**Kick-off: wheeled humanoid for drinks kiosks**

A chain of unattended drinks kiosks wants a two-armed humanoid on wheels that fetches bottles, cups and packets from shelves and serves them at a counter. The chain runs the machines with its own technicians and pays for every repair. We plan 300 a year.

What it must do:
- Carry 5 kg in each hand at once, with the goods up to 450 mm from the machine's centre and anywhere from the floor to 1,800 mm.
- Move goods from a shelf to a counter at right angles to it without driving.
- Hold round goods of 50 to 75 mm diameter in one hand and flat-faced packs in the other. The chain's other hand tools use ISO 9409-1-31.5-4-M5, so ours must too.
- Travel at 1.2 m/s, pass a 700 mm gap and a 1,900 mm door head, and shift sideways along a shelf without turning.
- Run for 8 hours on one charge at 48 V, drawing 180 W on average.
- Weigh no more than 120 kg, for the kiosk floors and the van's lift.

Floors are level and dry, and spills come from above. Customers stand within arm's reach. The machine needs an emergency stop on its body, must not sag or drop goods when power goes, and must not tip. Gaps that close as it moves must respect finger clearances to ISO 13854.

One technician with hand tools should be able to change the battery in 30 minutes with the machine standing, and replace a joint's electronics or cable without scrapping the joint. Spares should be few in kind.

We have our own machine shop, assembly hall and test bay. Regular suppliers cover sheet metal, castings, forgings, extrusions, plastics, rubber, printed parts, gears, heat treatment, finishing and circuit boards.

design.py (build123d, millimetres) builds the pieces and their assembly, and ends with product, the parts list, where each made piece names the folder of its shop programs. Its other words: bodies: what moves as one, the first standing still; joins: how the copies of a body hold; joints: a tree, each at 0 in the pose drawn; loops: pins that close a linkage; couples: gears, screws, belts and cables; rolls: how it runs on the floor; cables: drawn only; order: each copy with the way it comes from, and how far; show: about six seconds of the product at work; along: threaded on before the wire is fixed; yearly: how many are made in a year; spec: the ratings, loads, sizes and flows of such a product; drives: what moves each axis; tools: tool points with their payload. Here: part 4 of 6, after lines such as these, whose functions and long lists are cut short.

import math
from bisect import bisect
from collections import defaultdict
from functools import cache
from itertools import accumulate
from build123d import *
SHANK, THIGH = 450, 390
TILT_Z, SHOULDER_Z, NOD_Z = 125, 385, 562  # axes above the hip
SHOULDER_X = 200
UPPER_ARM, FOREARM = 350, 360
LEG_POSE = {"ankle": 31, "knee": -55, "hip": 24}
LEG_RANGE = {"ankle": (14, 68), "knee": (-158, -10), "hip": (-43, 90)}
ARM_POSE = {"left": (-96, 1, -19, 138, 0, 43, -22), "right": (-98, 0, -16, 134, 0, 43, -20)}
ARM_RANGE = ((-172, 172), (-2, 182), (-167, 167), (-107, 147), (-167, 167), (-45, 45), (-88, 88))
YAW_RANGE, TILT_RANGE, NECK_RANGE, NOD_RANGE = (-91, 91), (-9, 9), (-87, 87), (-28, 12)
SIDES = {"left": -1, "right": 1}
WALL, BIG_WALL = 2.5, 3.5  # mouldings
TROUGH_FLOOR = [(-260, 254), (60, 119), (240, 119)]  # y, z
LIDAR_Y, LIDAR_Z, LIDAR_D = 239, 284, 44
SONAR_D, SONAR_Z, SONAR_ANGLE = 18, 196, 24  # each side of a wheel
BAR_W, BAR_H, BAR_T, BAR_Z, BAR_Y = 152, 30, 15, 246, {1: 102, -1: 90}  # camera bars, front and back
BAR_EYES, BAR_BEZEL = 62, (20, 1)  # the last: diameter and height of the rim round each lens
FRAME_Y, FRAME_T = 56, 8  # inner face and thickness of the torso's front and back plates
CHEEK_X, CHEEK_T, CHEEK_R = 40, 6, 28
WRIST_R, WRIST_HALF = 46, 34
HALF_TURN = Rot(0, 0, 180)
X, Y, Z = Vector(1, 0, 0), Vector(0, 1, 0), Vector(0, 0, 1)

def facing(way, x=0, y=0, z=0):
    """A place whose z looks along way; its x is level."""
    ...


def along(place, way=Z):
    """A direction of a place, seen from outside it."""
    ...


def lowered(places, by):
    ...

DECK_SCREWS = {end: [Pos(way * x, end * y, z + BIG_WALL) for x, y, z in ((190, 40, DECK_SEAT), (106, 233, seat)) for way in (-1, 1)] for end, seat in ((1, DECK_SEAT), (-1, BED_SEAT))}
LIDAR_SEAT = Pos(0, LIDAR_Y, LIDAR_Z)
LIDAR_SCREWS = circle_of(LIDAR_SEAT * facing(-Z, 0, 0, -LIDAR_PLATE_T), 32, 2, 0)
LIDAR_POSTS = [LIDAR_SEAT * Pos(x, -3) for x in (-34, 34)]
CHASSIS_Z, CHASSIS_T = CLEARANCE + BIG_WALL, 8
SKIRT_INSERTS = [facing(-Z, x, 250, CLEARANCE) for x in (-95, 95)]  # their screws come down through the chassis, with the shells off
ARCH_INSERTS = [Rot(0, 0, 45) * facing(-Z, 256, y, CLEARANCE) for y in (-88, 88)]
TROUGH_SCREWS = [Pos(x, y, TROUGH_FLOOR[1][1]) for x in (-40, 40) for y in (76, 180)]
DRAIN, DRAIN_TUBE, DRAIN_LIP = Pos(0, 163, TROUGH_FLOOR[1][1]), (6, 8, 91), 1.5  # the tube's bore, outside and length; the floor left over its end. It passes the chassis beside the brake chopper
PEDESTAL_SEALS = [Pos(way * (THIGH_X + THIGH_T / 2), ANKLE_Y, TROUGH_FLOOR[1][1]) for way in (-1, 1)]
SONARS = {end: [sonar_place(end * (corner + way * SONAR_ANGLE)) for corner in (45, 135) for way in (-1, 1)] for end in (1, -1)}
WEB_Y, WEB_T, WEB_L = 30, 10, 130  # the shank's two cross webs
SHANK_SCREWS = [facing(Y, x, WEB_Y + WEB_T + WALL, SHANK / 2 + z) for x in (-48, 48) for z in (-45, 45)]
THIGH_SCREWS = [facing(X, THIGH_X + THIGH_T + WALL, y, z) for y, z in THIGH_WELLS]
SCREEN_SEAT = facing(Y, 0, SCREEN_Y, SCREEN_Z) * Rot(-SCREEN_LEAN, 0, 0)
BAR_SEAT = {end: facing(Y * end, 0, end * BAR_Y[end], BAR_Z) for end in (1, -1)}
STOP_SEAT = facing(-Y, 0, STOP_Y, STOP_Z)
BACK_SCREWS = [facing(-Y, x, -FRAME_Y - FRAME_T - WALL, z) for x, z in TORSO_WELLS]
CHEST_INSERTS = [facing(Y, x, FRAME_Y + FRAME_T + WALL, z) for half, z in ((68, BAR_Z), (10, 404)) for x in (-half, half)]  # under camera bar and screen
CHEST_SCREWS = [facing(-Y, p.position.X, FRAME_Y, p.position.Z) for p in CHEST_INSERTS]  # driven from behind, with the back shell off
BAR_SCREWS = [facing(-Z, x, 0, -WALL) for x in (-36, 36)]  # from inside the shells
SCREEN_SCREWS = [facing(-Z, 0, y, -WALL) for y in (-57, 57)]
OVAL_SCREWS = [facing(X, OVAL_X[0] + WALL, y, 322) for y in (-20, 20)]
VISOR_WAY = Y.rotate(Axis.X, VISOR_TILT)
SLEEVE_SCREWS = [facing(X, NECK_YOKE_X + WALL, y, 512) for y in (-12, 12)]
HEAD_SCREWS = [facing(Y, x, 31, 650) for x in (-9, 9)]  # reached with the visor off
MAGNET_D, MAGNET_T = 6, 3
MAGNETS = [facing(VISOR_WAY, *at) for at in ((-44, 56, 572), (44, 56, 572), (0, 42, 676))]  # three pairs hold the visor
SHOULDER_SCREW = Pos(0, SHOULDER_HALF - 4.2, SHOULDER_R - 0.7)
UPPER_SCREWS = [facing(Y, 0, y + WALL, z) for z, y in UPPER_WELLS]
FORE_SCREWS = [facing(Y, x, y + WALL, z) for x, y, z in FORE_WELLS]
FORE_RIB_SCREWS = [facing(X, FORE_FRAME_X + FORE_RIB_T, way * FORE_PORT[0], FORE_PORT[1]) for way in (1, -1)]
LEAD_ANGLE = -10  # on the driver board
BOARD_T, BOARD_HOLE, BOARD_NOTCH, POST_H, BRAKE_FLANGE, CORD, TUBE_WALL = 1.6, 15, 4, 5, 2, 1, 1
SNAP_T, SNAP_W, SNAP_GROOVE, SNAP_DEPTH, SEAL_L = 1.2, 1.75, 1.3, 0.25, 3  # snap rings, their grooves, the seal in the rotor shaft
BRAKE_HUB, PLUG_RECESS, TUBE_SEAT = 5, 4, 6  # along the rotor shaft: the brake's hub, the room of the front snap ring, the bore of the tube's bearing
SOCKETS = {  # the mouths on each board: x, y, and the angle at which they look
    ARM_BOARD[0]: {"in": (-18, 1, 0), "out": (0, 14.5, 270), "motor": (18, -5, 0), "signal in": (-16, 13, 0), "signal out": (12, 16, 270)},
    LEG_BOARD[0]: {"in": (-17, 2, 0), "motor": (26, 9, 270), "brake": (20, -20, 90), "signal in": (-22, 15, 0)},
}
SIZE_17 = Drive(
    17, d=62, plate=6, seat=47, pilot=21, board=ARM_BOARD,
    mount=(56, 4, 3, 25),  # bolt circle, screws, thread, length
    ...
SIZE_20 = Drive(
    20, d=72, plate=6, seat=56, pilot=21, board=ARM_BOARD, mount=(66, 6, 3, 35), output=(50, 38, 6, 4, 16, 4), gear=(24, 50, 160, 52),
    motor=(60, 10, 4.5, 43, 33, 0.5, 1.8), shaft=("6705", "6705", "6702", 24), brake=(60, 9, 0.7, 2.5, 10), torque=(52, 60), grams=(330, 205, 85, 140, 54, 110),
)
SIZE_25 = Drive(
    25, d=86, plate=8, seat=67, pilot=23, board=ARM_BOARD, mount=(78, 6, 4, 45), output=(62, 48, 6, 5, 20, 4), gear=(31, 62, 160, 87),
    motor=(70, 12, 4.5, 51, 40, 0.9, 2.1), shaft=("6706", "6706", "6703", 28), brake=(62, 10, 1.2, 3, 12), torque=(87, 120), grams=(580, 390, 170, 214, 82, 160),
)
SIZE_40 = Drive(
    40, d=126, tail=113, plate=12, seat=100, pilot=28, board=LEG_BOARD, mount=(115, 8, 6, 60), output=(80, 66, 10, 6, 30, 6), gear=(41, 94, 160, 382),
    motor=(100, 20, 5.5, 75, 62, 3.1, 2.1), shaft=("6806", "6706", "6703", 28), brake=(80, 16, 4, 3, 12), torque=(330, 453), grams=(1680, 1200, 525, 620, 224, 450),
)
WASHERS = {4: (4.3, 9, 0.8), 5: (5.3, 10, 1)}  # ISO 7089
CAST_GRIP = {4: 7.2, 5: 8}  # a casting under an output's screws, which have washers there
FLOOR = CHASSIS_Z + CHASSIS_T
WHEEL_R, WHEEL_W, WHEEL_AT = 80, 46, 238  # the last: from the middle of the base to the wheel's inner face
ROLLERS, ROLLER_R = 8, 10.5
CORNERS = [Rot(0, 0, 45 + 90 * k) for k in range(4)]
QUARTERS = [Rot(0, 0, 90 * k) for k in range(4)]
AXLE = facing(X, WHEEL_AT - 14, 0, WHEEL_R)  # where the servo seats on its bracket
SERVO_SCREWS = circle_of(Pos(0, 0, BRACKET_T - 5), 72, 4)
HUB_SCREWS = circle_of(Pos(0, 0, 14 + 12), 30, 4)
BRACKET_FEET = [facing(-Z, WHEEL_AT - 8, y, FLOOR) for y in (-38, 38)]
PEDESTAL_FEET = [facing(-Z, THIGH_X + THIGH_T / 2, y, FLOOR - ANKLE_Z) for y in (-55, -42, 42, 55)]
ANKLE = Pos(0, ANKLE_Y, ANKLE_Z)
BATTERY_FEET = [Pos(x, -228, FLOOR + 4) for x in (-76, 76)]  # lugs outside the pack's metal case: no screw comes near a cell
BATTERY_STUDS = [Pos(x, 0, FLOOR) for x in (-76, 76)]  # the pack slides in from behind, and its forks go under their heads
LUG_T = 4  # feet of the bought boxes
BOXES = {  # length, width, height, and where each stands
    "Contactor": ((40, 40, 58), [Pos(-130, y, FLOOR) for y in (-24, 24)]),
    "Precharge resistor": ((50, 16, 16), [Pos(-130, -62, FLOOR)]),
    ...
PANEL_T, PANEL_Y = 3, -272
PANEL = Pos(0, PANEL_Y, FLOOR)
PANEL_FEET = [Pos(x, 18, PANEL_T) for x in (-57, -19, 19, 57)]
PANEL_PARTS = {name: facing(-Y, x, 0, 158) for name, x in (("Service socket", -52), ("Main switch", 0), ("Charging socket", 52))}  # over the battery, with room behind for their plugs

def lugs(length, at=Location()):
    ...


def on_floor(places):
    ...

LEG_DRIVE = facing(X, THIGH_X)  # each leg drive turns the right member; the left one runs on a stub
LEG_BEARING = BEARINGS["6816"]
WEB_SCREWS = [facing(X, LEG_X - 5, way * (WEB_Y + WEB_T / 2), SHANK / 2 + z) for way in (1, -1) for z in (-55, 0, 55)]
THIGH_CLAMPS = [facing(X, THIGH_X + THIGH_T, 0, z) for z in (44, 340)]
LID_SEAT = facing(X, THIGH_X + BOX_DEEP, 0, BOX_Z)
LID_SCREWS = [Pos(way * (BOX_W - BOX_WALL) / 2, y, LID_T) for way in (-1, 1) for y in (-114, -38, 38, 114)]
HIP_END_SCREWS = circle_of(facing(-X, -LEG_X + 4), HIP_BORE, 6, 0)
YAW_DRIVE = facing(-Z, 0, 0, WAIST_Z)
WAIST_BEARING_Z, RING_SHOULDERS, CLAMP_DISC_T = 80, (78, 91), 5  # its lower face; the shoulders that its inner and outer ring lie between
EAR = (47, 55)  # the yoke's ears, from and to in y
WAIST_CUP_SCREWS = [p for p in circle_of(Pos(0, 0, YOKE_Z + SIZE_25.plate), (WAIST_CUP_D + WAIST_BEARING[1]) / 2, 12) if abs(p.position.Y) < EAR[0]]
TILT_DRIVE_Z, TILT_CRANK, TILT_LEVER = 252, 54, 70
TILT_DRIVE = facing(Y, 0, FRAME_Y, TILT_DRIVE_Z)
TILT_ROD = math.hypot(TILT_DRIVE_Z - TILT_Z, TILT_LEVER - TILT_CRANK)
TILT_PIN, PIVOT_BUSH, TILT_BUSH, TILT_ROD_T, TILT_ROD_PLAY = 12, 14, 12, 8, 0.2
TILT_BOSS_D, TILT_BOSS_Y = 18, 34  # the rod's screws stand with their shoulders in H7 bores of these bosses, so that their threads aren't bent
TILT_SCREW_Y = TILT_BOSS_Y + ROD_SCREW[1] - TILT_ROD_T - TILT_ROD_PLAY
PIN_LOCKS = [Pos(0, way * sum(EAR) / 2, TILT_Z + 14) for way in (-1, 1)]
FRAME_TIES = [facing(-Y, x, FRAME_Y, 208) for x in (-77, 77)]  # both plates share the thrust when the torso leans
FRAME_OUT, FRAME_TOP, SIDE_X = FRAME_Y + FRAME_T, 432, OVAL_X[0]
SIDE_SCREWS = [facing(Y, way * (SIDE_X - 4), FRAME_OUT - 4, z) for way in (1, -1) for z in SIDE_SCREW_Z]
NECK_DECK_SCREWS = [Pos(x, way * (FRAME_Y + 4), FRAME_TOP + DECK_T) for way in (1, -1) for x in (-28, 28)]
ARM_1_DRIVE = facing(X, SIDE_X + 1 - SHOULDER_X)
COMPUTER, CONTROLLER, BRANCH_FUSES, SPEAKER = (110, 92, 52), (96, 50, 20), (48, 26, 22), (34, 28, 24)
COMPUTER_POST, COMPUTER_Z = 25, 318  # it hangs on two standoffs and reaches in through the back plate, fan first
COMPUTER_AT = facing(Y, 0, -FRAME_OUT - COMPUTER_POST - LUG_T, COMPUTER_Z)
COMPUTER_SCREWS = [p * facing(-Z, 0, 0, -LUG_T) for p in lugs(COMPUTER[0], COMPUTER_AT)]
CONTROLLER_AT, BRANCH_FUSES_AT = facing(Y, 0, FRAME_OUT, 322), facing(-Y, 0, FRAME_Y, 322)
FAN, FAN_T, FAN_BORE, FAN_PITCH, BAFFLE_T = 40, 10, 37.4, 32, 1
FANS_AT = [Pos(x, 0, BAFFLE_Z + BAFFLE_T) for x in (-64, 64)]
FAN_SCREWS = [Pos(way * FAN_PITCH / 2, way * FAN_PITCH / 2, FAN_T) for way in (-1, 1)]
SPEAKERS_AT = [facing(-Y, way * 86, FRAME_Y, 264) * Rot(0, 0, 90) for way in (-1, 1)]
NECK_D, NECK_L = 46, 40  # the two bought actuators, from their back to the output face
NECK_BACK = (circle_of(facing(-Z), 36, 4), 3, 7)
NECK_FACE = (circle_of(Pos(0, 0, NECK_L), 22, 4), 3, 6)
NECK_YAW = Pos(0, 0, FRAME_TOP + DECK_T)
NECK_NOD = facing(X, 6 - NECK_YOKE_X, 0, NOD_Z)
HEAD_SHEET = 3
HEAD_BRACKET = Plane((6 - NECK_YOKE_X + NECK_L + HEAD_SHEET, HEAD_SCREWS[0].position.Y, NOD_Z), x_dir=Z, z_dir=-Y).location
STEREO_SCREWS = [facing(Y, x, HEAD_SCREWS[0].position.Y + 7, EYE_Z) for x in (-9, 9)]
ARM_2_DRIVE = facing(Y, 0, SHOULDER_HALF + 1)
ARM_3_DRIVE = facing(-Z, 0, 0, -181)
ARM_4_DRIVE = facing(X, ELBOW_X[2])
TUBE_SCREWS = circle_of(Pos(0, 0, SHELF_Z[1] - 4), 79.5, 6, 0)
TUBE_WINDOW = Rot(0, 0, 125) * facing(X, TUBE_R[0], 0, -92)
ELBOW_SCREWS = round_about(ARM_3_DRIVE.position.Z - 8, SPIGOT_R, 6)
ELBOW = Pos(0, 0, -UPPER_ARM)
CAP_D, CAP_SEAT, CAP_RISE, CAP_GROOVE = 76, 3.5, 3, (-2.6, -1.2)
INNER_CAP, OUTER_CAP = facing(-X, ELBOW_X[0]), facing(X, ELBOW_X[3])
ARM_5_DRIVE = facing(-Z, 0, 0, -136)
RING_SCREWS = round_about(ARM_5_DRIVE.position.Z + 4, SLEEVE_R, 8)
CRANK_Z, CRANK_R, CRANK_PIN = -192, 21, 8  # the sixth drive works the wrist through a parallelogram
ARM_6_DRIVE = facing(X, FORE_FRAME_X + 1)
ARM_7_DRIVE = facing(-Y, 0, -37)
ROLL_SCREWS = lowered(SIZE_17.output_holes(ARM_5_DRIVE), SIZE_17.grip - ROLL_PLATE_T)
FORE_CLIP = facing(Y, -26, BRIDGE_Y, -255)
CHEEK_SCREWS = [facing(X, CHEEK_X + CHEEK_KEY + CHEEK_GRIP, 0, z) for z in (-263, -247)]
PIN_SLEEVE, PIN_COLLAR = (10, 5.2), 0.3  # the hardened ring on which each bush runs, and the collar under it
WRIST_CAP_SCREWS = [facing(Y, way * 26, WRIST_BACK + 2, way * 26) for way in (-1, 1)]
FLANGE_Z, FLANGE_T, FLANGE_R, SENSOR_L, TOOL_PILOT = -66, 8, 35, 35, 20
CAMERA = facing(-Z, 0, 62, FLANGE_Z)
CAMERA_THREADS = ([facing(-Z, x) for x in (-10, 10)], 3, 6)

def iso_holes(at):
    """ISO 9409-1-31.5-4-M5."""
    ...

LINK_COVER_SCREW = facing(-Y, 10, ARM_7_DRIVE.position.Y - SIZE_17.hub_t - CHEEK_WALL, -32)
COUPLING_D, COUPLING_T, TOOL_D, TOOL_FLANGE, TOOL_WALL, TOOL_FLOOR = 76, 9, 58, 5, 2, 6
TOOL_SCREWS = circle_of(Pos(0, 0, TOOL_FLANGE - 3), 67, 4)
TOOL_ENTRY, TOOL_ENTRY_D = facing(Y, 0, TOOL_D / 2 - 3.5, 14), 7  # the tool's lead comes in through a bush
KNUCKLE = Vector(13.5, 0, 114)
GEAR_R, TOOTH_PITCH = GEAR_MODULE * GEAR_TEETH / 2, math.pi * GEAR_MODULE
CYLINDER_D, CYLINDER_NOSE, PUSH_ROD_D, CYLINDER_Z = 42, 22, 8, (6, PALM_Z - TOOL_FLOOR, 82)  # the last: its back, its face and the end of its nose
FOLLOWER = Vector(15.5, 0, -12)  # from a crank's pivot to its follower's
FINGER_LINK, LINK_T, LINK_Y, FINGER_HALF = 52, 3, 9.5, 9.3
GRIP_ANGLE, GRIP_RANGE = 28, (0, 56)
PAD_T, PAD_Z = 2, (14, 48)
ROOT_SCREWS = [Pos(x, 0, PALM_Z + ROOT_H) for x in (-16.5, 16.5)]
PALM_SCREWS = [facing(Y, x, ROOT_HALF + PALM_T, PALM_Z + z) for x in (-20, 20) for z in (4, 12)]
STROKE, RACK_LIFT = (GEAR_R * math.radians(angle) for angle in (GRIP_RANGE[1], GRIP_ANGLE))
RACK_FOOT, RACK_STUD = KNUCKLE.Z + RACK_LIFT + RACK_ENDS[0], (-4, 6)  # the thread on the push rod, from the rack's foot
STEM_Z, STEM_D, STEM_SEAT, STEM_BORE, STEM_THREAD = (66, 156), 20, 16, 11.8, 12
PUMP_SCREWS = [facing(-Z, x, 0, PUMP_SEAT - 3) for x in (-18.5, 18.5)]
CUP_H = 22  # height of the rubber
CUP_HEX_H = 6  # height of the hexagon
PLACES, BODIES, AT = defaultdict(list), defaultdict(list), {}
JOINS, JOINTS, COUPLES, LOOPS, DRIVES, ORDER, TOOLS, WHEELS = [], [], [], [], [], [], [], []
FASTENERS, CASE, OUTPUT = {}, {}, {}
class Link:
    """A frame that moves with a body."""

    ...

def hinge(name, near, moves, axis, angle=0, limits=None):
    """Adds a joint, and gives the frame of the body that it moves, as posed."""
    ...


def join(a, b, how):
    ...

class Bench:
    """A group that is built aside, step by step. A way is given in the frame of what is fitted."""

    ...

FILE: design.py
def build_drive(joint, d, case, output, speed):
    """A joint's drive as a group; case and output are the drive's frame on the two bodies."""
    sense = 1 if any(j["on"] == case.name and j["moves"] == output.name for j in JOINTS) else -1
    rotor = hinge(f"{joint} rotor", case, f"{joint} rotor", Z)
    CASE[joint], OUTPUT[joint] = (case, d), output

    spindle = Bench(f"{joint} spindle")
    shaft = spindle.fit(f"Rotor shaft {d.size}", rotor)
    magnets = join(spindle.fit(f"Rotor {d.size}", rotor, -Z, 60), shaft, "glue")
    outer_rings = []
    for name, z, way in ((d.bearing_name, d.front_bearing, Z), (d.end_bearing_name, d.rear_bearing, -Z)):
        outer, inner = spindle.bearing(name, case * Pos(0, 0, z), rotor * Pos(0, 0, z), way, 40)
        join(inner, shaft, "press")
        outer_rings.append(outer)
    join(spindle.bearing(d.tube_bearing_name, *[at * Pos(0, 0, d.shaft_end + TUBE_SEAT - d.tube_bearing_w) for at in (rotor, output)], -Z)[0], shaft, "press")
    join(spindle.fit(f"Shaft seal {d.tube}", rotor * Pos(0, 0, d.tip - SEAL_L)), shaft, "press")
    snap_rings = [rotor * Pos(0, 0, z + (SNAP_GROOVE - SNAP_T) / 2) for z in d.grooves]

    quill = Bench(f"{joint} output")
    flange = quill.fit(f"Output flange {d.size}", output)
    tube = join(quill.fit(f"Cable tube {d.size}", output, -Z), flange, "press")

    bench = Bench(f"{joint} drive")
    housing = bench.fit(f"Motor housing {d.size}", case)
    stator = join(bench.fit(f"Stator {d.size}", case, -Z), housing, "glue")
    bench.take(spindle, case, -Z, 70)
    bench.fit(f"Wave spring {d.size}", case, -Z)
    join(outer_rings[0], housing, "glue")  # a slip fit with removable retaining compound, which leaves the thin ring round
    plate = bench.fit(f"End plate {d.size}", case, -Z)
    join(bench.fit("Motor bush", case * d.lead_way() * Pos(0, 0, d.plate_foot), -Z), plate, "press")
    bench.unit([(f"Brake {d.size}", case), (f"Brake disc {d.size}", rotor)], -Z)
    bench.screws(d.end_m, d.end_screw, case, d.end_holes(d.brake_face))
    bench.fit(f"Rotor spacer {d.nose_d}", rotor * Pos(0, 0, d.spacer_foot))
    plug = bench.fit(f"Wave generator {d.size}", rotor)
    for at, way in zip(snap_rings, (Z, -Z)):
        bench.fit(f"Snap ring {d.nose_d}", at, way, 20)
    bench.fit(f"Housing seal {d.size}", case * Pos(0, 0, d.back + 0.4 * CORD))
    cup = bench.unit([(f"Circular spline {d.size}", case), (f"Flexspline {d.size}", output)])[1]
    bench.take(quill, output, Z, 130)
    join(bench.fit(f"Rotor encoder ring {d.size}", rotor, -Z), shaft, "press")
    join(bench.fit(f"Output encoder ring {d.size}", output, -Z), tube, "press")
    bench.standoffs(2.5, d.post_foot - d.board_top, case, d.posts(d.post_foot))
    bench.fit(d.board_name, case * facing(-Z, 0, 0, d.board_top))
    bench.screws(2.5, 5, case, d.posts(d.board_top - BOARD_T))

    COUPLES.append({"follows": f"{joint} rotor", "drive": joint, "ratio": -sense * d.ratio, "between": [plug, cup], "unit": True})
    DRIVES.append({"joint": joint, "by": [stator, magnets], "rated": d.rated, "peak": d.peak, "speed": speed, "brake": True})
    return bench


def mount_drive(bench, joint, d, case, output, speed, travel=20):
    """Builds a drive, slides it into its seat from behind and screws it from the front."""
    bench.take(build_drive(joint, d, case, output, speed), case, -Z, travel)
    bench.screws(d.m, d.screw, case, d.mount_holes())


def bolt_output(bench, joint, cast=False, packing=0):
    """packing: the thickness of what lies between a casting and the output."""
    d, at = CASE[joint][1], OUTPUT[joint] * Pos(0, 0, packing)
    longer = round(CAST_GRIP[d.out_m] + WASHERS[d.out_m][2] - d.grip) if cast else 0
    if cast:
        bench.unit([(f"Washer M{d.out_m}", at * p) for p in lowered(d.output_holes(), d.grip - CAST_GRIP[d.out_m])], Z, 30)
    bench.screws(d.out_m, d.out_screw + longer + packing, at, lowered(d.output_holes(), -longer))


def build_base(robot, base):
    robot.fit("Chassis plate", base)
    for corner, where in zip(CORNERS, ("front right", "front left", "rear left", "rear right")):
        axle, bench = base * corner * AXLE, Bench(f"{where} wheel unit")
        wheel = hinge(f"{where} wheel", axle, f"{where} wheel", Z, 180 / ROLLERS)
        bench.fit("Wheel bracket", base * corner)
        servo = bench.unit([("Wheel servo", axle), ("Wheel servo output", wheel)], -Z)
        bench.screws(5, 16, axle, SERVO_SCREWS)
        rows = [wheel * Pos(0, 0, 14 + WHEEL_W / 2 + way * (ROLLER_R + 1)) * Rot(0, 0, 180 * k / ROLLERS) for k, way in enumerate((-1, 1))]
        WHEELS.append([wheel.name, *bench.unit([("Wheel hub", wheel), *[("Wheel rollers", row) for row in rows]])[1:]])
        bench.screws(5, 20, wheel, HUB_SCREWS)
        robot.take(bench, base, Z, 60)
        robot.screws(6, 20, base * corner, lowered(BRACKET_FEET, -CHASSIS_T))
        DRIVES.append({"joint": wheel.name, "by": servo, "rated": 12, "peak": 30, "speed": 1080, "brake": True})
    for piece, (size, places) in BOXES.items():
        for at in places:
            robot.fit(piece, base * at, Z, 100)
            robot.screws(4, 10, base, lugs(size[0], at))
    robot.unit([("Shoulder screw", base * p) for p in BATTERY_STUDS])
    robot.standoffs(4, TROUGH_FLOOR[1][1] - WALL - FLOOR, base, on_floor(TROUGH_SCREWS))
    for piece, places in (("Deck post", DECK_SCREWS[1] + DECK_SCREWS[-1][:2]), ("Rear deck post", DECK_SCREWS[-1][2:]), ("Lidar post", LIDAR_POSTS)):
        robot.unit([(piece, base * p) for p in on_floor(places)])
        robot.screws(6, 20, base, [p * facing(-Z, 0, 0, -CHASSIS_T) for p in on_floor(places)])
    lidar = Bench("lidar")
    lidar.fit("Lidar plate", base)
    lidar.fit("Lidar", base * LIDAR_SEAT)
    lidar.screws(3, 8, base, LIDAR_SCREWS)
    robot.take(lidar, base)
    robot.screws(4, 12, base, LIDAR_POSTS)
    trough = Bench("trough")
    floor = trough.fit("Trough", base)
    join(trough.fit("Drain tube", base * DRAIN * Pos(0, 0, -DRAIN_LIP - DRAIN_TUBE[2]), -Z, 100), floor, "glue")
    for p in PEDESTAL_SEALS:
        join(trough.fit("Pedestal seal", base * p), floor, "glue")
    robot.take(trough, base, Z, 150)
    robot.screws(4, 10, base, TROUGH_SCREWS, "Button screw")


def close_base(robot, base):
    """Battery and covers go on last, and come off with the robot standing."""
    robot.fit("Battery", base, -Y, 320)
    robot.screws(4, 10, base, BATTERY_FEET)
    panel = Bench("rear panel")
    panel.fit("Rear panel", base * PANEL)
    for piece, at in PANEL_PARTS.items():
        panel.fit(piece, base * PANEL * at)
        panel.fit("Panel nut", base * PANEL * at * Pos(0, 0, -PANEL_T), -Z)
    robot.take(panel, base, -Y, 60)
    robot.screws(4, 8, base * PANEL, PANEL_FEET)
    for pieces, inserts, way in ((("Skirt", "Skirt", "Rear skirt", "Skirt"), SKIRT_INSERTS, Y), (["Wheel cover"] * 4, ARCH_INSERTS, X + Y)):
        for k, (piece, quarter) in enumerate(zip(pieces, QUARTERS), 1):
            bench = Bench(f"{piece.lower()} {k}")
            cover = bench.fit(piece, base * quarter)
            for p in inserts:
                join(bench.fit("Skirt insert", base * quarter * p), cover, "press")
            robot.take(bench, base * quarter, way, 70)
            robot.screws(4, 14, base * quarter, on_floor(inserts), travel=220)
    for end, piece in ((1, "Base front shell"), (-1, "Base rear shell")):
        bench = Bench(piece.lower())
        shell = bench.fit(piece, base)
        for at in SONARS[end]:
            sleeve = join(bench.fit("Sensor sleeve", base * at * Pos(0, 0, -7.4)), shell, "press")
            join(bench.fit("Ultrasonic sensor", base * at), sleeve, "press")
        robot.take(bench, base, Z, 160)
        robot.screws(4, 10, base, DECK_SCREWS[end], travel=40)


def fit_stub(bench, seat, fixed, turning):
    """The support bearing across from a leg drive."""
    stub, at = Bench(f"{fixed.name} to {turning.name} stub"), HALF_TURN * LEG_DRIVE
    name, rings = stub.fit("Support stub", turning * at), at * Pos(0, 0, -1 - LEG_BEARING[2])
    outer, inner = stub.bearing("6816", fixed * rings, turning * rings, -Z)
    join(inner, name, "press")
    join(outer, seat, "press")
    bench.take(stub, fixed * at)


def bolt_stub(bench, at):
    bench.screws(SIZE_40.out_m, 16, at * HALF_TURN * LEG_DRIVE, SIZE_40.output_holes()[::2])


def build_thigh_member(side, at):
    """The lid is bonded with epoxy all round, and screwed down while it cures."""
    bench = Bench(f"{side} thigh member")
    join(bench.fit("Thigh member", at), bench.fit("Thigh lid", at * LID_SEAT), "glue")
    bench.screws(3, 8, at * LID_SEAT, LID_SCREWS, "Button screw")
    return bench

def build_leg(robot, base):
    foot = base * ANKLE
    shank = hinge("ankle", foot, "shank", X, LEG_POSE["ankle"], LEG_RANGE["ankle"])
    knee = shank * Pos(0, 0, SHANK)
    thigh = hinge("knee", knee, "thigh", X, LEG_POSE["knee"], LEG_RANGE["knee"])
    top = thigh * Pos(0, 0, THIGH)
    hip = hinge("hip", top, "hip", X, LEG_POSE["hip"], LEG_RANGE["hip"])
    waist = hinge("waist yaw", hip, "waist", Z, 0, YAW_RANGE)

    turntable = Bench("waist")
    yoke = turntable.fit("Waist yoke", waist)
    for way in (-1, 1):
        join(turntable.fit("Tilt pin", waist * facing(Y * way, 0, way * EAR[0], TILT_Z)), yoke, "press")
    turntable.unit([("Set screw", waist * p) for p in PIN_LOCKS], Z, 15)
    mount_drive(turntable, "waist yaw", SIZE_25, waist * YAW_DRIVE, hip * YAW_DRIVE, 60, 60)

    barrel = Bench("hip")
    barrel.fit("Hip housing", hip)
    race, rings = Bench("waist bearing"), Pos(0, 0, WAIST_BEARING_Z)
    race.fit("Waist bearing cup", waist)
    race.unit([("Waist bearing outer ring", waist * rings), ("Waist bearing inner ring", hip * rings)])
    barrel.take(race, hip)
    barrel.fit("Waist clamp disc", hip * YAW_DRIVE, -Z)
    barrel.take(turntable, hip)
    bolt_output(barrel, "waist yaw", cast=True, packing=CLAMP_DISC_T)
    barrel.screws(4, 16, waist, WAIST_CUP_SCREWS)
    mount_drive(barrel, "hip", SIZE_40, hip * LEG_DRIVE, top * LEG_DRIVE, 45, 160)
    end = barrel.fit("Hip end ring", hip, -X)
    barrel.screws(4, 16, hip, HIP_END_SCREWS)
    fit_stub(barrel, end, hip, top)

    leg = Bench("leg")
    leg.fit("Shank drive plate", shank)
    mount_drive(leg, "ankle", SIZE_40, shank * LEG_DRIVE, foot * LEG_DRIVE, 30)
    mount_drive(leg, "knee", SIZE_40, knee * LEG_DRIVE, thigh * LEG_DRIVE, 60)
    leg.unit([("Shank web", shank), ("Shank web", shank * HALF_TURN)], -X)
    leg.screws(5, 16, shank, WEB_SCREWS)
    leg.unit([("Cable clamp", shank * facing(-Y, p.position.X, WEB_Y, p.position.Z)) for p in SHANK_SCREWS[:2]], Z, 10)
    plate = leg.fit("Shank bearing plate", shank * HALF_TURN, X)
    leg.screws(5, 16, shank * HALF_TURN, WEB_SCREWS)
    fit_stub(leg, plate, shank, foot)
    fit_stub(leg, plate, knee, thigh)
    for turn in QUARTERS[::2]:
        leg.fit("Shank cover", shank * turn, Y, 80)
        leg.screws(3, 8, shank * turn, SHANK_SCREWS, travel=40)
        leg.fit("Ankle pedestal", foot * turn, X)
    bolt_output(leg, "ankle")
    bolt_stub(leg, foot)
    leg.take(build_thigh_member("right", thigh), thigh, X)
    bolt_output(leg, "knee")
    leg.take(barrel, hip, -X, 20)
    bolt_output(leg, "hip")
    leg.take(build_thigh_member("left", thigh * HALF_TURN), thigh, -X)
    bolt_stub(leg, thigh)
    bolt_stub(leg, top)
    leg.unit([("Cable clamp", thigh * HALF_TURN * p) for p in THIGH_CLAMPS], Z, 10)
    for turn in QUARTERS[::2]:
        leg.fit("Thigh cover", thigh * turn, X)
        leg.screws(3, 8, thigh * turn, THIGH_SCREWS, travel=40)
    robot.take(leg, base, Z, 280)
    robot.screws(6, 20, foot, [turn * p for turn in QUARTERS[::2] for p in lowered(PEDESTAL_FEET, -CHASSIS_T)])
    return waist


def build_rod(name, piece, bush, at, length):
    bench = Bench(name)
    bar = bench.fit(piece, at)
    for x in (0, length):
        join(bench.fit(bush, at * Pos(x, 0, 0)), bar, "press")
    return bench


def turned_for(side):
    return HALF_TURN if side == "left" else Location()


def build_torso(robot, waist):
    """The frame tilts on the yoke. The tilt drive's output is bolted to the frame; its case is the crank."""
    torso = AT["torso"] = hinge("waist tilt", waist * Pos(0, 0, TILT_Z), "torso", Y, 0, TILT_RANGE) * Pos(0, 0, -TILT_Z)
    swing = [round(end * TILT_LEVER / TILT_CRANK) for end in TILT_RANGE]
    crank = hinge("waist tilt crank", torso * TILT_DRIVE, "tilt crank", Z, 0, swing)
    upper, lower = (Vector(x, TILT_BOSS_Y, z) for x, z in ((TILT_CRANK, TILT_DRIVE_Z), (TILT_LEVER, TILT_Z)))
    on_crank = Link(crank.name, torso.frame)
    bar = hinge("tilt rod", on_crank * Plane(upper - Y * TILT_ROD_PLAY / 2, x_dir=lower - upper, z_dir=-Y).location, "tilt rod", Z)
    LOOPS.append({"between": [bar.name, waist.name], "at": waist.point(*lower - Y * 4), "axis": waist.way(Y)})

    tilt = Bench("tilt")
    tilt.fit("Tilt crank", crank)
    mount_drive(tilt, "waist tilt crank", SIZE_25, crank, torso * TILT_DRIVE, 40)
    plates = {}
    for piece, turn in zip(("Front frame plate", "Back frame plate"), QUARTERS[::2]):
        bench, seat = plates.setdefault(piece, Bench(piece.lower())), turn * facing(-Y, 0, FRAME_Y, TILT_Z)
        plate = bench.fit(piece, torso * turn)
        join(bench.fit("Pivot bush", torso * seat), plate, "press")
    front, back = plates.values()
    front.take(tilt, torso, -Y)
    bolt_output(front, "waist tilt crank")
    for piece, size, at in (("Motion controller", CONTROLLER, CONTROLLER_AT), ("Branch fuses", BRANCH_FUSES, BRANCH_FUSES_AT), *[("Speaker", SPEAKER, at) for at in SPEAKERS_AT]):
        front.fit(piece, torso * at)
        front.screws(4, 10, torso, lugs(size[0], at))
    back.standoffs(4, COMPUTER_POST, torso, lowered(COMPUTER_SCREWS, LUG_T + COMPUTER_POST))
    back.fit("Computer", torso * COMPUTER_AT, -Z)
    back.screws(4, 10, torso, COMPUTER_SCREWS, "Button screw")
    robot.take(front, torso, Y, 120)
    robot.take(build_rod("tilt rod", "Tilt rod", "Tilt bush", bar, TILT_ROD), bar)
    robot.unit([("Tilt rod screw", at * facing(-Y, eye.X, TILT_SCREW_Y, eye.Z)) for at, eye in ((on_crank, upper), (waist, lower))])

    shoulders = {}
    for side, way in SIDES.items():
        near, turn, bench = torso * Pos(way * SHOULDER_X, 0, SHOULDER_Z), turned_for(side), Bench(f"{side} shoulder mount")
        shoulders[side] = hinge(f"{side} arm 1", near, f"{side} shoulder", X, ARM_POSE[side][0], ARM_RANGE[0])
        bench.fit("Shoulder mount", torso * turn)
        mount_drive(bench, f"{side} arm 1", SIZE_25, near * turn * ARM_1_DRIVE, shoulders[side] * turn * ARM_1_DRIVE, 130)
        robot.take(bench, torso, -Y)
    robot.screws(4, 16, torso, lowered(SIDE_SCREWS, -4))
    robot.standoffs(5, 2 * FRAME_Y, torso, FRAME_TIES)
    robot.take(back, torso, -Y)
    robot.screws(5, 16, torso, lowered(FRAME_TIES, -FRAME_Y - FRAME_OUT))
    robot.screws(4, 16, torso * HALF_TURN, lowered(SIDE_SCREWS, -4))
    return torso, shoulders


def build_neck(robot, torso):
    neck = hinge("neck yaw", torso * NECK_YAW, "neck", Z, 0, NECK_RANGE) * NECK_YAW.inverse()
    head = AT["head"] = hinge("neck pitch", neck * Pos(0, 0, NOD_Z), "head", X, 0, NOD_RANGE) * Pos(0, 0, -NOD_Z)
    bench = Bench("neck")
    deck = bench.fit("Neck deck", torso)
    join(bench.fit("Neck bush", torso * Pos(0, 0, FRAME_TOP)), deck, "press")
    bench.fit("Air baffle", torso)
    for at in FANS_AT:
        bench.fit("Fan", torso * at)
        bench.screws(3, 16, torso * at, FAN_SCREWS, "Button screw")
        bench.unit([("Nut M3", torso * at * p * facing(-Z, 0, 0, -FAN_T - BAFFLE_T)) for p in FAN_SCREWS], Z, 10)
    for joint, piece, case, output in (("neck yaw", "Neck actuator", torso * NECK_YAW, neck * NECK_YAW), ("neck pitch", "Nod actuator", neck * NECK_NOD, head * NECK_NOD)):
        DRIVES.append({"joint": joint, "by": bench.unit([(piece, case), (f"{piece} output", output)], Z, 20), "rated": 3.5, "peak": 8, "speed": 90, "brake": piece == "Nod actuator"})
        bench.screws(3, 12, case, lowered(NECK_BACK[0], -6), "Button screw")
        if joint == "neck yaw":
            yoke = bench.fit("Neck yoke", neck)
            join(bench.fit("Neck bush", output * Pos(0, 0, NECK_L), Z, 15), yoke, "press")
            bench.screws(3, 10, output, lowered(NECK_FACE[0], -6), "Button screw")
    robot.take(bench, torso)
    robot.screws(4, 14, torso, lowered(NECK_DECK_SCREWS, -BAFFLE_T))
    AT["neck"] = neck
    return neck, head


def close_torso(robot, torso):
    """Each shell carries its camera bar and its half of the collar, and comes off with four screws."""
    for end, piece, turn, screws, length in ((1, "Chest shell", Location(), CHEST_SCREWS, 12), (-1, "Back shell", HALF_TURN, BACK_SCREWS, 8)):
        bench, bar = Bench(piece.lower()), torso * BAR_SEAT[end]
        shell = bench.fit(piece, torso)
        if end == 1:
            for p in CHEST_INSERTS:
                join(bench.fit("Flanged insert", torso * p, Z, 60), shell, "press")
            bench.fit("Screen", torso * SCREEN_SEAT)
            bench.screws(3, 6, torso * SCREEN_SEAT, SCREEN_SCREWS, "Button screw")
        else:
            bench.fit("Stop button", torso * STOP_SEAT, Z, 50)
            bench.fit("Panel nut", torso * STOP_SEAT * Pos(0, 0, -WALL), -Z, 50)
        camera = bench.fit("Camera bar", bar)
        for x in (-BAR_EYES, BAR_EYES):  # bonded in by the camera's maker
            join(bench.fit("Camera lens", bar * Pos(x, 0, BAR_T - 6)), camera, "glue")
        bench.screws(3, 6, bar, BAR_SCREWS, "Button screw")
        join(bench.fit("Collar", torso * turn), shell, "glue")
        robot.take(bench, torso, Y * end, 110)
        robot.screws(3, length, torso, screws, travel=150)
    for turn in QUARTERS[::2]:
        robot.fit("Shoulder plate", torso * turn, X)
        robot.screws(3, 8, torso * turn, OVAL_SCREWS, travel=40)


def build_head(robot, neck, head):
    robot.fit("Head bracket", head * HEAD_BRACKET, -Y, 20)
    robot.screws(3, 8, head * NECK_NOD, lowered(NECK_FACE[0], -HEAD_SHEET))
    for turn in QUARTERS[::2]:
        robot.fit("Neck sleeve", neck * turn, X, 50)
        robot.screws(3, 8, neck * turn, SLEEVE_SCREWS)
    shell = robot.fit("Head shell", head, Z, 160)
    robot.unit([("Tapping screw", head * p) for p in HEAD_SCREWS])
    robot.fit("Stereo camera", head, Y, 70)
    robot.screws(3, 10, head, STEREO_SCREWS, "Button screw")
    bench = Bench("visor")
    visor = bench.fit("Visor", head)
    join(bench.fit("Face plate", head, VISOR_WAY), visor, "glue")
    for p in MAGNETS:
        fixed = join(robot.fit("Magnet", head * p * Pos(0, 0, -MAGNET_T)), shell, "glue")
        join(join(bench.fit("Magnet", head * p, -Z, 15), visor, "glue"), fixed, "magnet")
    robot.take(bench, head, VISOR_WAY, 80)


def build_gripper(face):
    """An electric cylinder draws a rack between the gears of the two cranks; each finger stays parallel on a follower."""
    bench = Bench("gripper")
    join(bench.fit("Gripper body", face), bench.fit("Lead bush", face * TOOL_ENTRY), "press")
    slide = Link("grip rod", face.frame)
    JOINTS.append({"name": slide.name, "type": "slide", "on": face.name, "moves": slide.name, "at": face.point(0, 0, CYLINDER_Z[2]), "axis": face.way(), "range": [round(end - RACK_LIFT, 3) for end in (0, STROKE)]})
    cylinder = bench.unit([("Gripper cylinder", face), ("Gripper cylinder rod", slide)], -Z, 110)
    DRIVES.append({"joint": slide.name, "by": cylinder, "rated": 800, "peak": 1000, "speed": 10, "brake": False})  # 8 N m on the gears, 77 N or more on each pad; its screw holds the grip without power
    bench.fit("Palm root", face)
    bench.screws(4, 30, face, ROOT_SCREWS)
    bench.fit("Nut M4", slide * facing(-Z, 0, 0, RACK_FOOT), -Z, 15)
    rack = bench.fit("Gripper rack", slide * Pos(0, 0, KNUCKLE.Z + RACK_LIFT))
    lying = Plane((0, 0, 0), x_dir=Z, z_dir=Y).location
    layers = [lying * Pos(0, 0, y) for y in (LINK_Y, -LINK_Y - LINK_T)]
    for name, half in (("grip", face), ("grip mate", face * HALF_TURN)):
        crank = hinge(name, half * Pos(KNUCKLE), f"{name} crank", Y, GRIP_ANGLE, GRIP_RANGE)
        finger = hinge(f"{name} finger", crank * Pos(0, 0, FINGER_LINK), f"{name} finger", Y, -GRIP_ANGLE)
        follower = hinge(f"{name} follower", half * Pos(KNUCKLE + FOLLOWER), f"{name} follower", Y, GRIP_ANGLE)
        LOOPS.append({"between": [follower.name, finger.name], "at": follower.point(0, 0, FINGER_LINK), "axis": half.way(Y)})
        gear = bench.fit("Finger gear", crank * lying)
        COUPLES.append({"follows": name, "drive": slide.name, "ratio": math.degrees(1 / GEAR_R), "between": [gear, rack]})
        bench.fit("Knuckle shaft", crank * lying)
        tip = bench.fit("Finger", finger)
        join(bench.fit("Finger pad", finger * facing(-X, PAD_T - KNUCKLE.X, 0, sum(PAD_Z) / 2), Z, 10), tip, "glue")
        pins = [bench.fit(f"Pin 4x{length}", at * lying * Pos(x, 0, -length / 2)) for at, x, length in ((crank, FINGER_LINK, 24), (follower, FINGER_LINK, 24), (follower, 0, 32))]
        for layer, way in zip(layers, (Z, -Z)):
            join(bench.fit("Finger crank", crank * layer, way), pins[0], "press")
            join(join(bench.fit("Finger link", follower * layer, way), pins[1], "press"), pins[2], "press")
    for turn in QUARTERS[::2]:
        bench.fit("Palm plate", face * turn, Y)
        bench.screws(3, 10, face * turn, PALM_SCREWS, "Button screw")
    return bench, KNUCKLE.Z + FINGER_LINK + 20


def build_suction_tool(face):
    bench, pump = Bench("suction tool"), Bench("pump")
    cup = join(bench.fit("Suction body", face), bench.fit("Lead bush", face * TOOL_ENTRY), "press")
    join(bench.fit("Suction stem", face), cup, "glue")
    pump.fit("Vacuum pump", face)
    pump.fit("Pump seal", face * Pos(0, 0, 61))
    bench.take(pump, face, -Z, 70)
    bench.screws(3, 8, face, PUMP_SCREWS, travel=60)
    bench.unit([(piece, face * facing(-Z, 0, 0, STEM_Z[1])) for piece in ("Cup fitting", "Suction cup")], -Z)
    return bench, STEM_Z[1] + CUP_HEX_H + CUP_H


def build_hand(side, hand):
    bench, flange = Bench(f"{side} hand"), hand * facing(-Z, 0, 0, FLANGE_Z)
    face = flange * Pos(0, 0, SENSOR_L + COUPLING_T)
    bench.fit("Tool bracket", hand)
    bench.fit("Force sensor", flange)
    bench.screws(5, 10, hand, iso_holes(Pos(0, 0, FLANGE_Z + 3)))
    bench.unit([("Wrist camera", hand * CAMERA), ("Wrist camera window", hand * CAMERA)])
    bench.screws(3, 10, hand * CAMERA, lowered(CAMERA_THREADS[0], -5), "Button screw")
    coupling = bench.fit("Gripper coupling" if side == "left" else "Suction coupling", face)
    bench.screws(5, 12, face, iso_holes(Pos(0, 0, -5)))
    tool, reach = build_gripper(face) if side == "left" else build_suction_tool(face)
    bench.take(tool, face)
    bench.screws(3, 8, face, TOOL_SCREWS, travel=220)
    TOOLS.append({"on": coupling, "at": face.point(0, 0, reach), "payload_kg": 5})  # 49 N; the rubber pads hold 108 N at a friction of 0.7, the cup, at the pump's 0.8 bar, 227 N along its axis and half of that across
    return bench


def fit_cap(bench, seat, at):
    lid = Bench(f"{at.name} cap")
    cap = lid.fit("Elbow cap", at)
    seal = lid.fit("Cap seal", at * Pos(0, 0, sum(CAP_GROOVE) / 2), -Z, 10)
    join(join(seal, cap, "press"), seat, "press")
    bench.take(lid, at)


def build_arm(robot, side, shoulder):
    way, turn = SIDES[side], turned_for(side)
    name = [f"{side} arm {k}" for k in range(8)]

    def axis(k, near, moves, direction):
        return hinge(name[k], near, f"{side} {moves}", direction, ARM_POSE[side][k - 1], ARM_RANGE[k - 1])

    upper = axis(2, shoulder, "upper arm", Y * -way)
    elbow = axis(3, upper, "elbow link", Z * way)
    link = axis(4, elbow * ELBOW, "fore link", X)
    forearm = axis(5, link, "forearm", Z * way)
    crank = axis(6, forearm * Pos(0, 0, CRANK_Z), "wrist crank", X)
    pivot = forearm * Pos(0, 0, -FOREARM)
    wrist = hinge(f"{side} wrist bend", pivot, f"{side} wrist", X, ARM_POSE[side][5], ARM_RANGE[5])
    bar = hinge(f"{side} wrist rod", crank * Pos(way * (WRIST_HALF + PIN_COLLAR + 0.1), CRANK_R, 0), f"{side} wrist rod", X, -ARM_POSE[side][5])
    LOOPS.append({"between": [bar.name, wrist.name], "at": wrist.point(way * (WRIST_HALF + 2.6), CRANK_R, 0), "axis": wrist.way(X)})
    hand = axis(7, wrist, "hand", Y * -way)
    shoulder, upper, elbow, link, forearm, pivot = (at * turn for at in (shoulder, upper, elbow, link, forearm, pivot))

    robot.fit("Shoulder bracket", shoulder, X)
    bolt_output(robot, name[1])
    mount_drive(robot, name[2], SIZE_25, shoulder * ARM_2_DRIVE, upper * ARM_2_DRIVE, 130, 40)
    for piece, up in (("Shoulder cover", 1), ("Shoulder lower cover", -1)):
        robot.fit(piece, shoulder, Z * up, 60)
        robot.screws(3, 8, shoulder * Rot(0, 90 - 90 * up, 0), [SHOULDER_SCREW], "Button screw")

    bench = Bench(f"{side} upper arm")
    tube = bench.fit("Upper arm tube", upper)
    mount_drive(bench, name[3], SIZE_20, upper * ARM_3_DRIVE, elbow * ARM_3_DRIVE, 150, 130)
    join(bench.fit("Arm bush", upper * TUBE_WINDOW * Pos(0, 0, -4)), tube, "press")
    bench.fit("Upper arm bracket", upper)
    bench.screws(4, 12, upper, TUBE_SCREWS)
    bench.fit("Elbow hub", elbow, -Z)
    bolt_output(bench, name[3])
    barrel = bench.fit("Elbow link", elbow, -Z)
    bench.screws(4, 12, elbow, ELBOW_SCREWS, "Button screw")
    mount_drive(bench, name[4], SIZE_20, elbow * ELBOW * ARM_4_DRIVE, link * ARM_4_DRIVE, 150, 100)
    fit_cap(bench, barrel, elbow * ELBOW * INNER_CAP)
    robot.take(bench, upper, Y, 10)
    bolt_output(robot, name[2])
    for half in QUARTERS[::2]:
        robot.fit("Upper arm cover", upper * half, Y, 55)
        robot.screws(3, 8, upper * half, UPPER_SCREWS, travel=40)

    bench = Bench(f"{side} forearm")
    blade = bench.fit("Forearm link", link)
    roll = Bench(f"{side} forearm roll")
    roll.fit("Forearm ring", link)
    mount_drive(roll, name[5], SIZE_17, link * ARM_5_DRIVE, forearm * ARM_5_DRIVE, 180)
    bench.take(roll, link, -Z, 90)
    bench.screws(3, 8, link, RING_SCREWS, "Button screw")

    bench.fit("Forearm frame", forearm, -Z)
    bench.screws(SIZE_17.out_m, 25, forearm, ROLL_SCREWS)
    bench.fit("Cable clip", forearm * FORE_CLIP, Z, 10)
    crank_face = crank * turn * ARM_6_DRIVE * turn
    mount_drive(bench, name[6], SIZE_17, forearm * Pos(0, 0, CRANK_Z) * ARM_6_DRIVE, crank_face, 180, 80)
    lever = Bench(f"{side} wrist crank")
    pin = Pos(CRANK_R, 0, SIZE_17.hub_t + PIN_COLLAR)
    join(lever.fit("Wrist crank", crank_face), lever.fit("Pin sleeve", crank_face * pin, Z, 10), "press")
    bench.take(lever, crank_face)
    bolt_output(bench, name[6])
    drum = Bench(f"{side} wrist")
    join(drum.fit("Wrist housing", wrist), drum.fit("Pin sleeve", wrist * facing(X * way, way * (WRIST_HALF + PIN_COLLAR), CRANK_R), Z, 10), "press")
    mount_drive(drum, name[7], SIZE_17, wrist * ARM_7_DRIVE, hand * ARM_7_DRIVE, 180, 80)
    drum.fit("Wrist cap", wrist, Y)
    drum.screws(3, 6, wrist, WRIST_CAP_SCREWS, "Button screw")
    bench.take(drum, forearm, -Z)
    eye = bar * Plane((0, 0, 0), x_dir=-Z, z_dir=X * way).location
    bench.take(build_rod(f"{side} wrist rod", "Wrist rod", "Wrist bush", eye, FOREARM + CRANK_Z), eye)
    pin_end = pin * Pos(0, 0, PIN_SLEEVE[1])
    bench.fit("Large washer M3", crank_face * pin_end)
    bench.screws(3, 6, crank_face, [pin_end * Pos(0, 0, 0.8)], "Button screw")
    for half in QUARTERS[::2]:
        cheek, seat = Bench(f"{side} cheek {len(PLACES['Wrist cheek']) % 2 + 1}"), half * facing(X, CHEEK_X)
        plate = cheek.fit("Wrist cheek", forearm * half)
        join(cheek.bearing("16002", pivot * seat, wrist * turn * seat, -Z)[0], plate, "press")
        join(cheek.fit("Cheek cover", forearm * half, X), plate, "glue")
        bench.take(cheek, forearm * half, X)
        bench.screws(4, 10, forearm * half, CHEEK_SCREWS)
    for piece, out, flip in (("Forearm front cover", Y, Location()), ("Forearm back cover", -Y, HALF_TURN)):
        bench.fit(piece, forearm, out, 60)
        bench.screws(3, 8, forearm * flip, FORE_SCREWS, travel=40)
    bench.screws(3, 8, forearm, FORE_RIB_SCREWS, travel=30)
    bench.take(build_hand(side, hand), hand, -Y, 10)
    bolt_output(bench, name[7])
    bench.fit("Wrist link cover", hand, -Y)
    bench.screws(3, 8, hand, [LINK_COVER_SCREW])

    robot.take(bench, link, X, 60)
    bolt_output(robot, name[4], cast=True)
    fit_cap(robot, blade, link * OUTER_CAP)


def build_robot():
    robot, base = Bench("robot"), Link("base", Location())
    AT["base"] = base
    build_base(robot, base)
    torso, shoulders = build_torso(robot, build_leg(robot, base))
    neck, head = build_neck(robot, torso)
    close_torso(robot, torso)
    build_head(robot, neck, head)
    for side, shoulder in shoulders.items():
        build_arm(robot, side, shoulder)
    close_base(robot, base)
    ORDER.extend(robot.steps)


build_robot()


# ---- Cables

CABLES, BEND = [], 4  # bend radius in diameters, where there is room
POWER = 8  # diameter of one core of 16 mm2
BRIDGE = 5  # one core of 6 mm2
SERVICE = 7  # 2 x 0.75 mm2 for 24 V, four pairs for Ethernet, three for the stop circuit
TRUNK = 6  # 2 x 2.5 mm2 in ETFE, CAN and RUN
CHAIN = 4.5  # 4 x 0.5 mm2 in ETFE, CAN and RUN; or Ethernet
THIN = 3.5  # 2 x 0.34 mm2 and two pairs
LEAD = 2.5  # four cores of 0.14 mm2, or a coaxial lead
PAIR = 1.6  # 2 x 0.14 mm2


def run(at, *corners):
    return [(at.name, Vector(at.point(*corner))) for corner in corners]


def cable(d, *runs):
    """Through the corners of the runs, each rounded as widely as its neighbours allow."""
    bodies, corners = zip(*[corner for part in runs for corner in part])
    legs = [b - a for a, b in zip(corners, corners[1:])]
    ways = [leg.normalized() for leg in legs]
    tangents = [0, *[(b - a).length / (b + a).length for a, b in zip(ways, ways[1:])], 0]
    points = [(bodies[0], corners[0], ways[0])]
    for k, (before, after) in enumerate(zip(ways, ways[1:]), 1):
        if tangents[k] < 0.002:
            points.append((bodies[k], corners[k], before))
            continue
        r = min(BEND * d, *[legs[j].length / (tangents[j] + tangents[j + 1]) for j in (k - 1, k)])
        turn, inward = 2 * math.atan(tangents[k]), (after - before * after.dot(before)).normalized()
        steps = math.ceil(turn / math.radians(30))
        for c, s in [(math.cos(turn * j / steps), math.sin(turn * j / steps)) for j in range(steps + 1)]:
            points.append((bodies[k], corners[k] + before * r * (s - tangents[k]) + inward * r * (1 - c), before * c + inward * s))
    points.append((bodies[-1], corners[-1], ways[-1]))
    apart = [p for p, following in zip(points, points[1:]) if (p[1] - following[1]).length > 0.01] + points[-1:]
    CABLES.append({"d": d, "finish": "black rubber", "through": [[name, [round(v, 3) for v in p], [round(v, 4) for v in way]] for name, p, way in apart]})


def board_of(joint):
    case, d = CASE[joint]
    return case * facing(-Z, 0, 0, d.board_top)


def plug(joint, which, reach=0, side=0, height=3):
    """Straight into a socket of a drive's board, from reach in front of it."""
    x, y, angle = SOCKETS[CASE[joint][1].board_name][which]
    return run(board_of(joint) * Pos(x, y, BOARD_T + height) * Rot(0, 0, angle), *[(reach, side, 0)] * bool(reach), (0, side, 0))


def bore(joint, offset, angle):
    """Along a drive's cable tube to its output, where it lies at that angle. Two cables lie on opposite sides and twist round each other."""
    (case, d), output, start = CASE[joint], OUTPUT[joint], -45
    twist = along(case.frame * Rot(0, 0, start), X).get_signed_angle(along(output.frame * Rot(0, 0, angle), X), along(case.frame))
    holders = (case, case, *[Link(output.name, case.frame)] * 2)
    return [run(at * Rot(0, 0, start + twist * k / 3), (offset, 0, (d.board_top + 28) * (1 - k / 3) - 10))[0] for k, at in enumerate(holders)]


def onward(joint, angle):
    """From an arm board's outgoing socket through the cable tube."""
    return plug(joint, "out") + run(board_of(joint), (-5.5, -4, 9)) + bore(joint, -2, angle)


def wire_motors():
    """Three phases come slanting through the end plate's bush, pass outside the brake and round the board's edge, where the brake's pair joins them."""
    ways = {  # the radius at which they leave the winding; radius and height over the board of each corner
        17: (21.5, [(30, -2.5), (28, 6)]),
        20: (26, [(32.5, -12.5), (31.5, 5)]),
        25: (31.5, [(35, -11), (31.5, 5)]),
        40: (46.8, [(49.5, -16)]),
    }
    leg_ways = [[(45.5, -7, 7.5), (30, -1, 4)], [(54.5, -9.5, 4.5), (33.5, -3.5, 10)], [(41.5, -2.5, 6), (30.5, 2, 12)]]
    for joint, (case, d) in CASE.items():
        edge, (winding, corners) = board_of(joint) * Rot(0, 0, LEAD_ANGLE), ways[d.size]
        for k in range(3):
            phase = run(edge * Pos(0, (k - 1) * (d.lead_d + 0.1)), (winding, 0, d.board_top - d.stack_foot + d.overhang), *[(r, 0, z) for r, z in corners])
            if d is SIZE_40:
                cable(d.lead_d, phase, run(board_of(joint), *leg_ways[k]), plug(joint, "motor", side=3.5 * (k - 1)))
            else:
                cable(d.lead_d, phase, plug(joint, "motor", side=4 * k - 6, height=1.3))
        if d is SIZE_40:
            cable(PAIR, run(edge, (39, -4.5, -POST_H), (35, 3, 9)), run(board_of(joint), (20, -17.5, 3)), plug(joint, "brake", height=1.3))
        else:
            coil = [(d.brake_d / 2 - 0.5, 5, -8), (29.5, 4.5, -8), (30, 2, 5)] if d.posts_beside else [(29, 1.5, -POST_H), (31.5, 2, 5)]
            cable(PAIR, run(edge, *coil), plug(joint, "motor", side=6, height=1.3))

def wire_base(base):
    def lead(d, *corners):
        cable(d, run(base, *corners))

    lead(POWER, (-68, -56, 100), (-110, -56, 100), (-215, -66, 118), (-225, -18, 104), (-225, -18, 66.5))  # battery to main fuse
    lead(POWER, (-225, 18, 66.5), (-225, 18, 135), (-140, -16, 135), (-140, -16, 94.5))  # on to the first contactor
    lead(POWER, (-120, -34, 94.5), (-120, -34, 124), (-120, 22, 124), (-120, 22, 94.5))  # the second
    lead(POWER, (-138, 20, 94.5), (-138, 20, 129.5), (-198, 10, 117), (-198, 10, 66.5))  # and the fuse block
    lead(POWER, (-68, -74.5, 79.5), (-205, -68.5, 78.5), (-198, -10, 109), (-198, -10, 66.5))  # battery minus to its return bar
    lead(BRIDGE, (-110, -38, 75), (-85, -38, 75), (-85, -62, 48), (-105, -62, 48))  # first contactor to precharge resistor
    lead(BRIDGE, (-155, -62, 48), (-164, -62, 48), (-179, -76, 48), (-188, -76, 48))  # on to the precharge relay
    lead(BRIDGE, (-200, -78, 66.5), (-200, -78, 90), (-165, -30, 85), (-165, 30, 85), (-150, 30, 85))  # and behind the second contactor
    lead(TRUNK, (-186, 12, 66.5), (-186, 12, 89.5), (-153, 60, 84.5), (-75, 56, 62.5), (-55, 98, 62))  # fuse block to chopper
    lead(CHAIN, (68, -12, 100), (188, -12, 100), (188, -12, 60.5))  # battery to the converter's fuse
    lead(CHAIN, (188, 12, 60.5), (188, 12, 92), (140, 28, 92), (140, 28, 74.5))
    lead(CHAIN, (150, -36, 74.5), (150, -36, 92), (196, -72, 92), (196, -72, 66.5))  # converter to control fuses
    lead(LEAD, (218, -70, 66.5), (218, -70, 80), (218, -48, 80))  # on to the safety relay
    lead(LEAD, (224, -72, 56), (250, -72, 56), (250, -45, 56))  # the base controller
    lead(LEAD, (210, -94, 66.5), (210, -94, 146), (0, -64, 140), (-250, -70, 146), (-250, -28, 146), (-250, -28, 126.5))  # and the switch
    lead(LEAD, (211, 24, 68), (176, 27, 68), (170, 52, 66), (-90, 52, 50), (-92, -14, 50), (-110, -14, 50))  # delayed contacts to the first coil
    lead(LEAD, (-150, -38, 58), (-170, -38, 58), (-175, -88, 58), (-188, -88, 58))  # and the precharge relay
    lead(LEAD, (-210, -69, 55), (-210, -56, 55), (-160, -50, 62), (-160, 8, 64), (-150, 8, 64))  # its ready contact to the second coil
    lead(LEAD, (-150, 13, 63), (-168, 13, 63))  # and as RUN into the trunk
    lead(LEAD, (233, -34, 120), (250, -34, 120), (250, -34, 106.5))  # instant contact to the base controller
    lead(LEAD, (233, 34, 120), (250, 34, 120), (250, 34, 106.5))  # and the controller's safe outputs back into the stop circuit
    lead(CHAIN, (250, -22, 106.5), (250, -22, 168), (130, -20, 168), (112, -26, 140), (-110, -28, 140), (-250, -14, 156), (-250, -14, 126.5))  # its Ethernet
    service, switch, charge = (run(base * PANEL * at, (0, 0, -26), (0, 0, -46)) for at in PANEL_PARTS.values())
    cable(CHAIN, service, run(base, (-77.5, -203, 184), (-225.5, -70, 121.5), (-250, -44.5, 110), (-250, -35, 110)))
    cable(LEAD, switch, run(base, (0, -226, FLOOR + 140)))
    cable(CHAIN, charge, run(base, (52, -226, FLOOR + 140)))
    lead(CHAIN, (0, LIDAR_Y, LIDAR_Z), (0, LIDAR_Y, 255), (-40, 216, 235), (-110, 212, 225), (-240, 60, 220), (-250, 28, 170), (-250, 28, 126.5))
    servos = [[run(base * corner, (x, 0, WHEEL_R + 34), (x, 0, WHEEL_R + 50)) for x in (164, 171, 178)] for corner in CORNERS]
    cable(CHAIN, run(base, (-176, 13, 66.5), (-176, 13, 95), (-160, 60, 125)), servos[1][2][::-1])
    cable(CHAIN, run(base, (-176, -13, 66.5), (-176, -13, 105), (-160, -60, 132)), servos[2][2][::-1])
    cable(CHAIN, servos[1][0], run(base, (-116, 159.5, 123.5), (-102.5, 191, 105), (100.5, 195, 103.5), (116, 165, 122.5)), servos[0][0][::-1])
    cable(CHAIN, servos[2][0], run(base, (-76, -83, 132), (76, -83, 132)), servos[3][0][::-1])
    for end, servo in ((1, servos[0]), (-1, servos[3])):  # the wheels' CAN
        cable(LEAD, run(base, (250, 45 * end, 98), (250, 62 * end, 98), (160, 84 * end, 130)), servo[1][::-1])
    for end, places in SONARS.items():  # each four sensors hang on one line
        hub = run(base, (256, 8 * end, 106.5), (256, 8 * end, SONAR_Z))
        for before, at in zip([None, *places], places):
            start = run(base * before, (4 * end, 0, -14), (4 * end, 0, -21)) if before else hub
            over_panel = run(base, (0, -258, 220)) * (at is SONARS[-1][2])
            cable(LEAD, start, over_panel, run(base * at, (-4 * end, 0, -24.5), (-4 * end, 0, -14)))


def wire_leg(base, shank, thigh, hip, torso):
    """Trunk and service cable run unbroken through the three stubs; for each leg drive a drop is spliced to the trunk, as thick as it, so that one fuse guards both."""
    fork, foot = run(base, (-160, 64, 170)), base * ANKLE
    cable(CHAIN, run(base, (-250, 10, 126.5), (-250, 10, 160), (-170, 14, 160)), fork)  # Ethernet
    cable(CHAIN, run(base, (198, -94, 66.5), (198, -94, 136), (110, -50, 136), (-110, -44, 146), (-160, -30, 165)), fork)  # 24 V
    cable(THIN, run(base, (211, 0, 128), (-100, 4, 128), (-145, 24, 150)), fork)  # stop button and instant contact
    cable(
        TRUNK, run(base, (-186, 0, 66.5), (-186, 0, 100), (-160, 60, 150)), run(foot, (-135, 3.5, 0)),
        run(shank, (-59, 3.5, 0), (-58, 8, 70), (-44.6, 11, 150), (-44.6, 11, 300), (-58, 8, 380), (-59, 3.5, SHANK)),
        run(thigh, (-112, 3.4, 0), (-112, 3.4, THIGH)), run(hip, (-59, 3.5, 0), (-58, 3.5, 46), (0, 3.5, 79)),
        bore("waist yaw", -3.8, 90)[::-1], run(torso, (-4.5, -1, 198), (54.5, -9.5, 227.5), (42.5, -1.5, 276.5), (14, 16.5, 318), (14, 34, 318)),
    )
    cable(
        SERVICE, fork, run(foot, (-116.5, -6, -5)),
        run(shank, (-61.5, -2, 2.5), (-60.5, -1.5, 94), (-51.2, 11, 150), (-51.2, 11, 300), (-62.5, 2, 365.5), (-62.5, -9.5, SHANK - 0.5)),
        run(thigh, (-112, -3.2, 7.5), (-112, -3.2, THIGH - 18)), run(hip, (-66, -3, 7), (-58, -3.5, 46), (0, -3.5, 79)),
        bore("waist yaw", 3.3, 90)[::-1], run(torso, (-0.5, 7.5, 193), (34, -52.5, 212.5), (48, -48, 272)),
    )
    cable(TRUNK, run(shank, (-44.6, 11, 174), (-42, 15, 100), (-65.5, 17, 22)), plug("ankle", "in", 15.5))
    cable(TRUNK, run(shank, (-44.6, 11, 276), (-45.5, 20.5, 350), (-53, 6.5, 422)), plug("knee", "in", 22))
    cable(TRUNK, run(hip, (-86, 3.4, 0), (-56, -12, -17), (-62, -24.5, -55.5), (-66, 27.5, -58.5)), plug("hip", "in", 22))
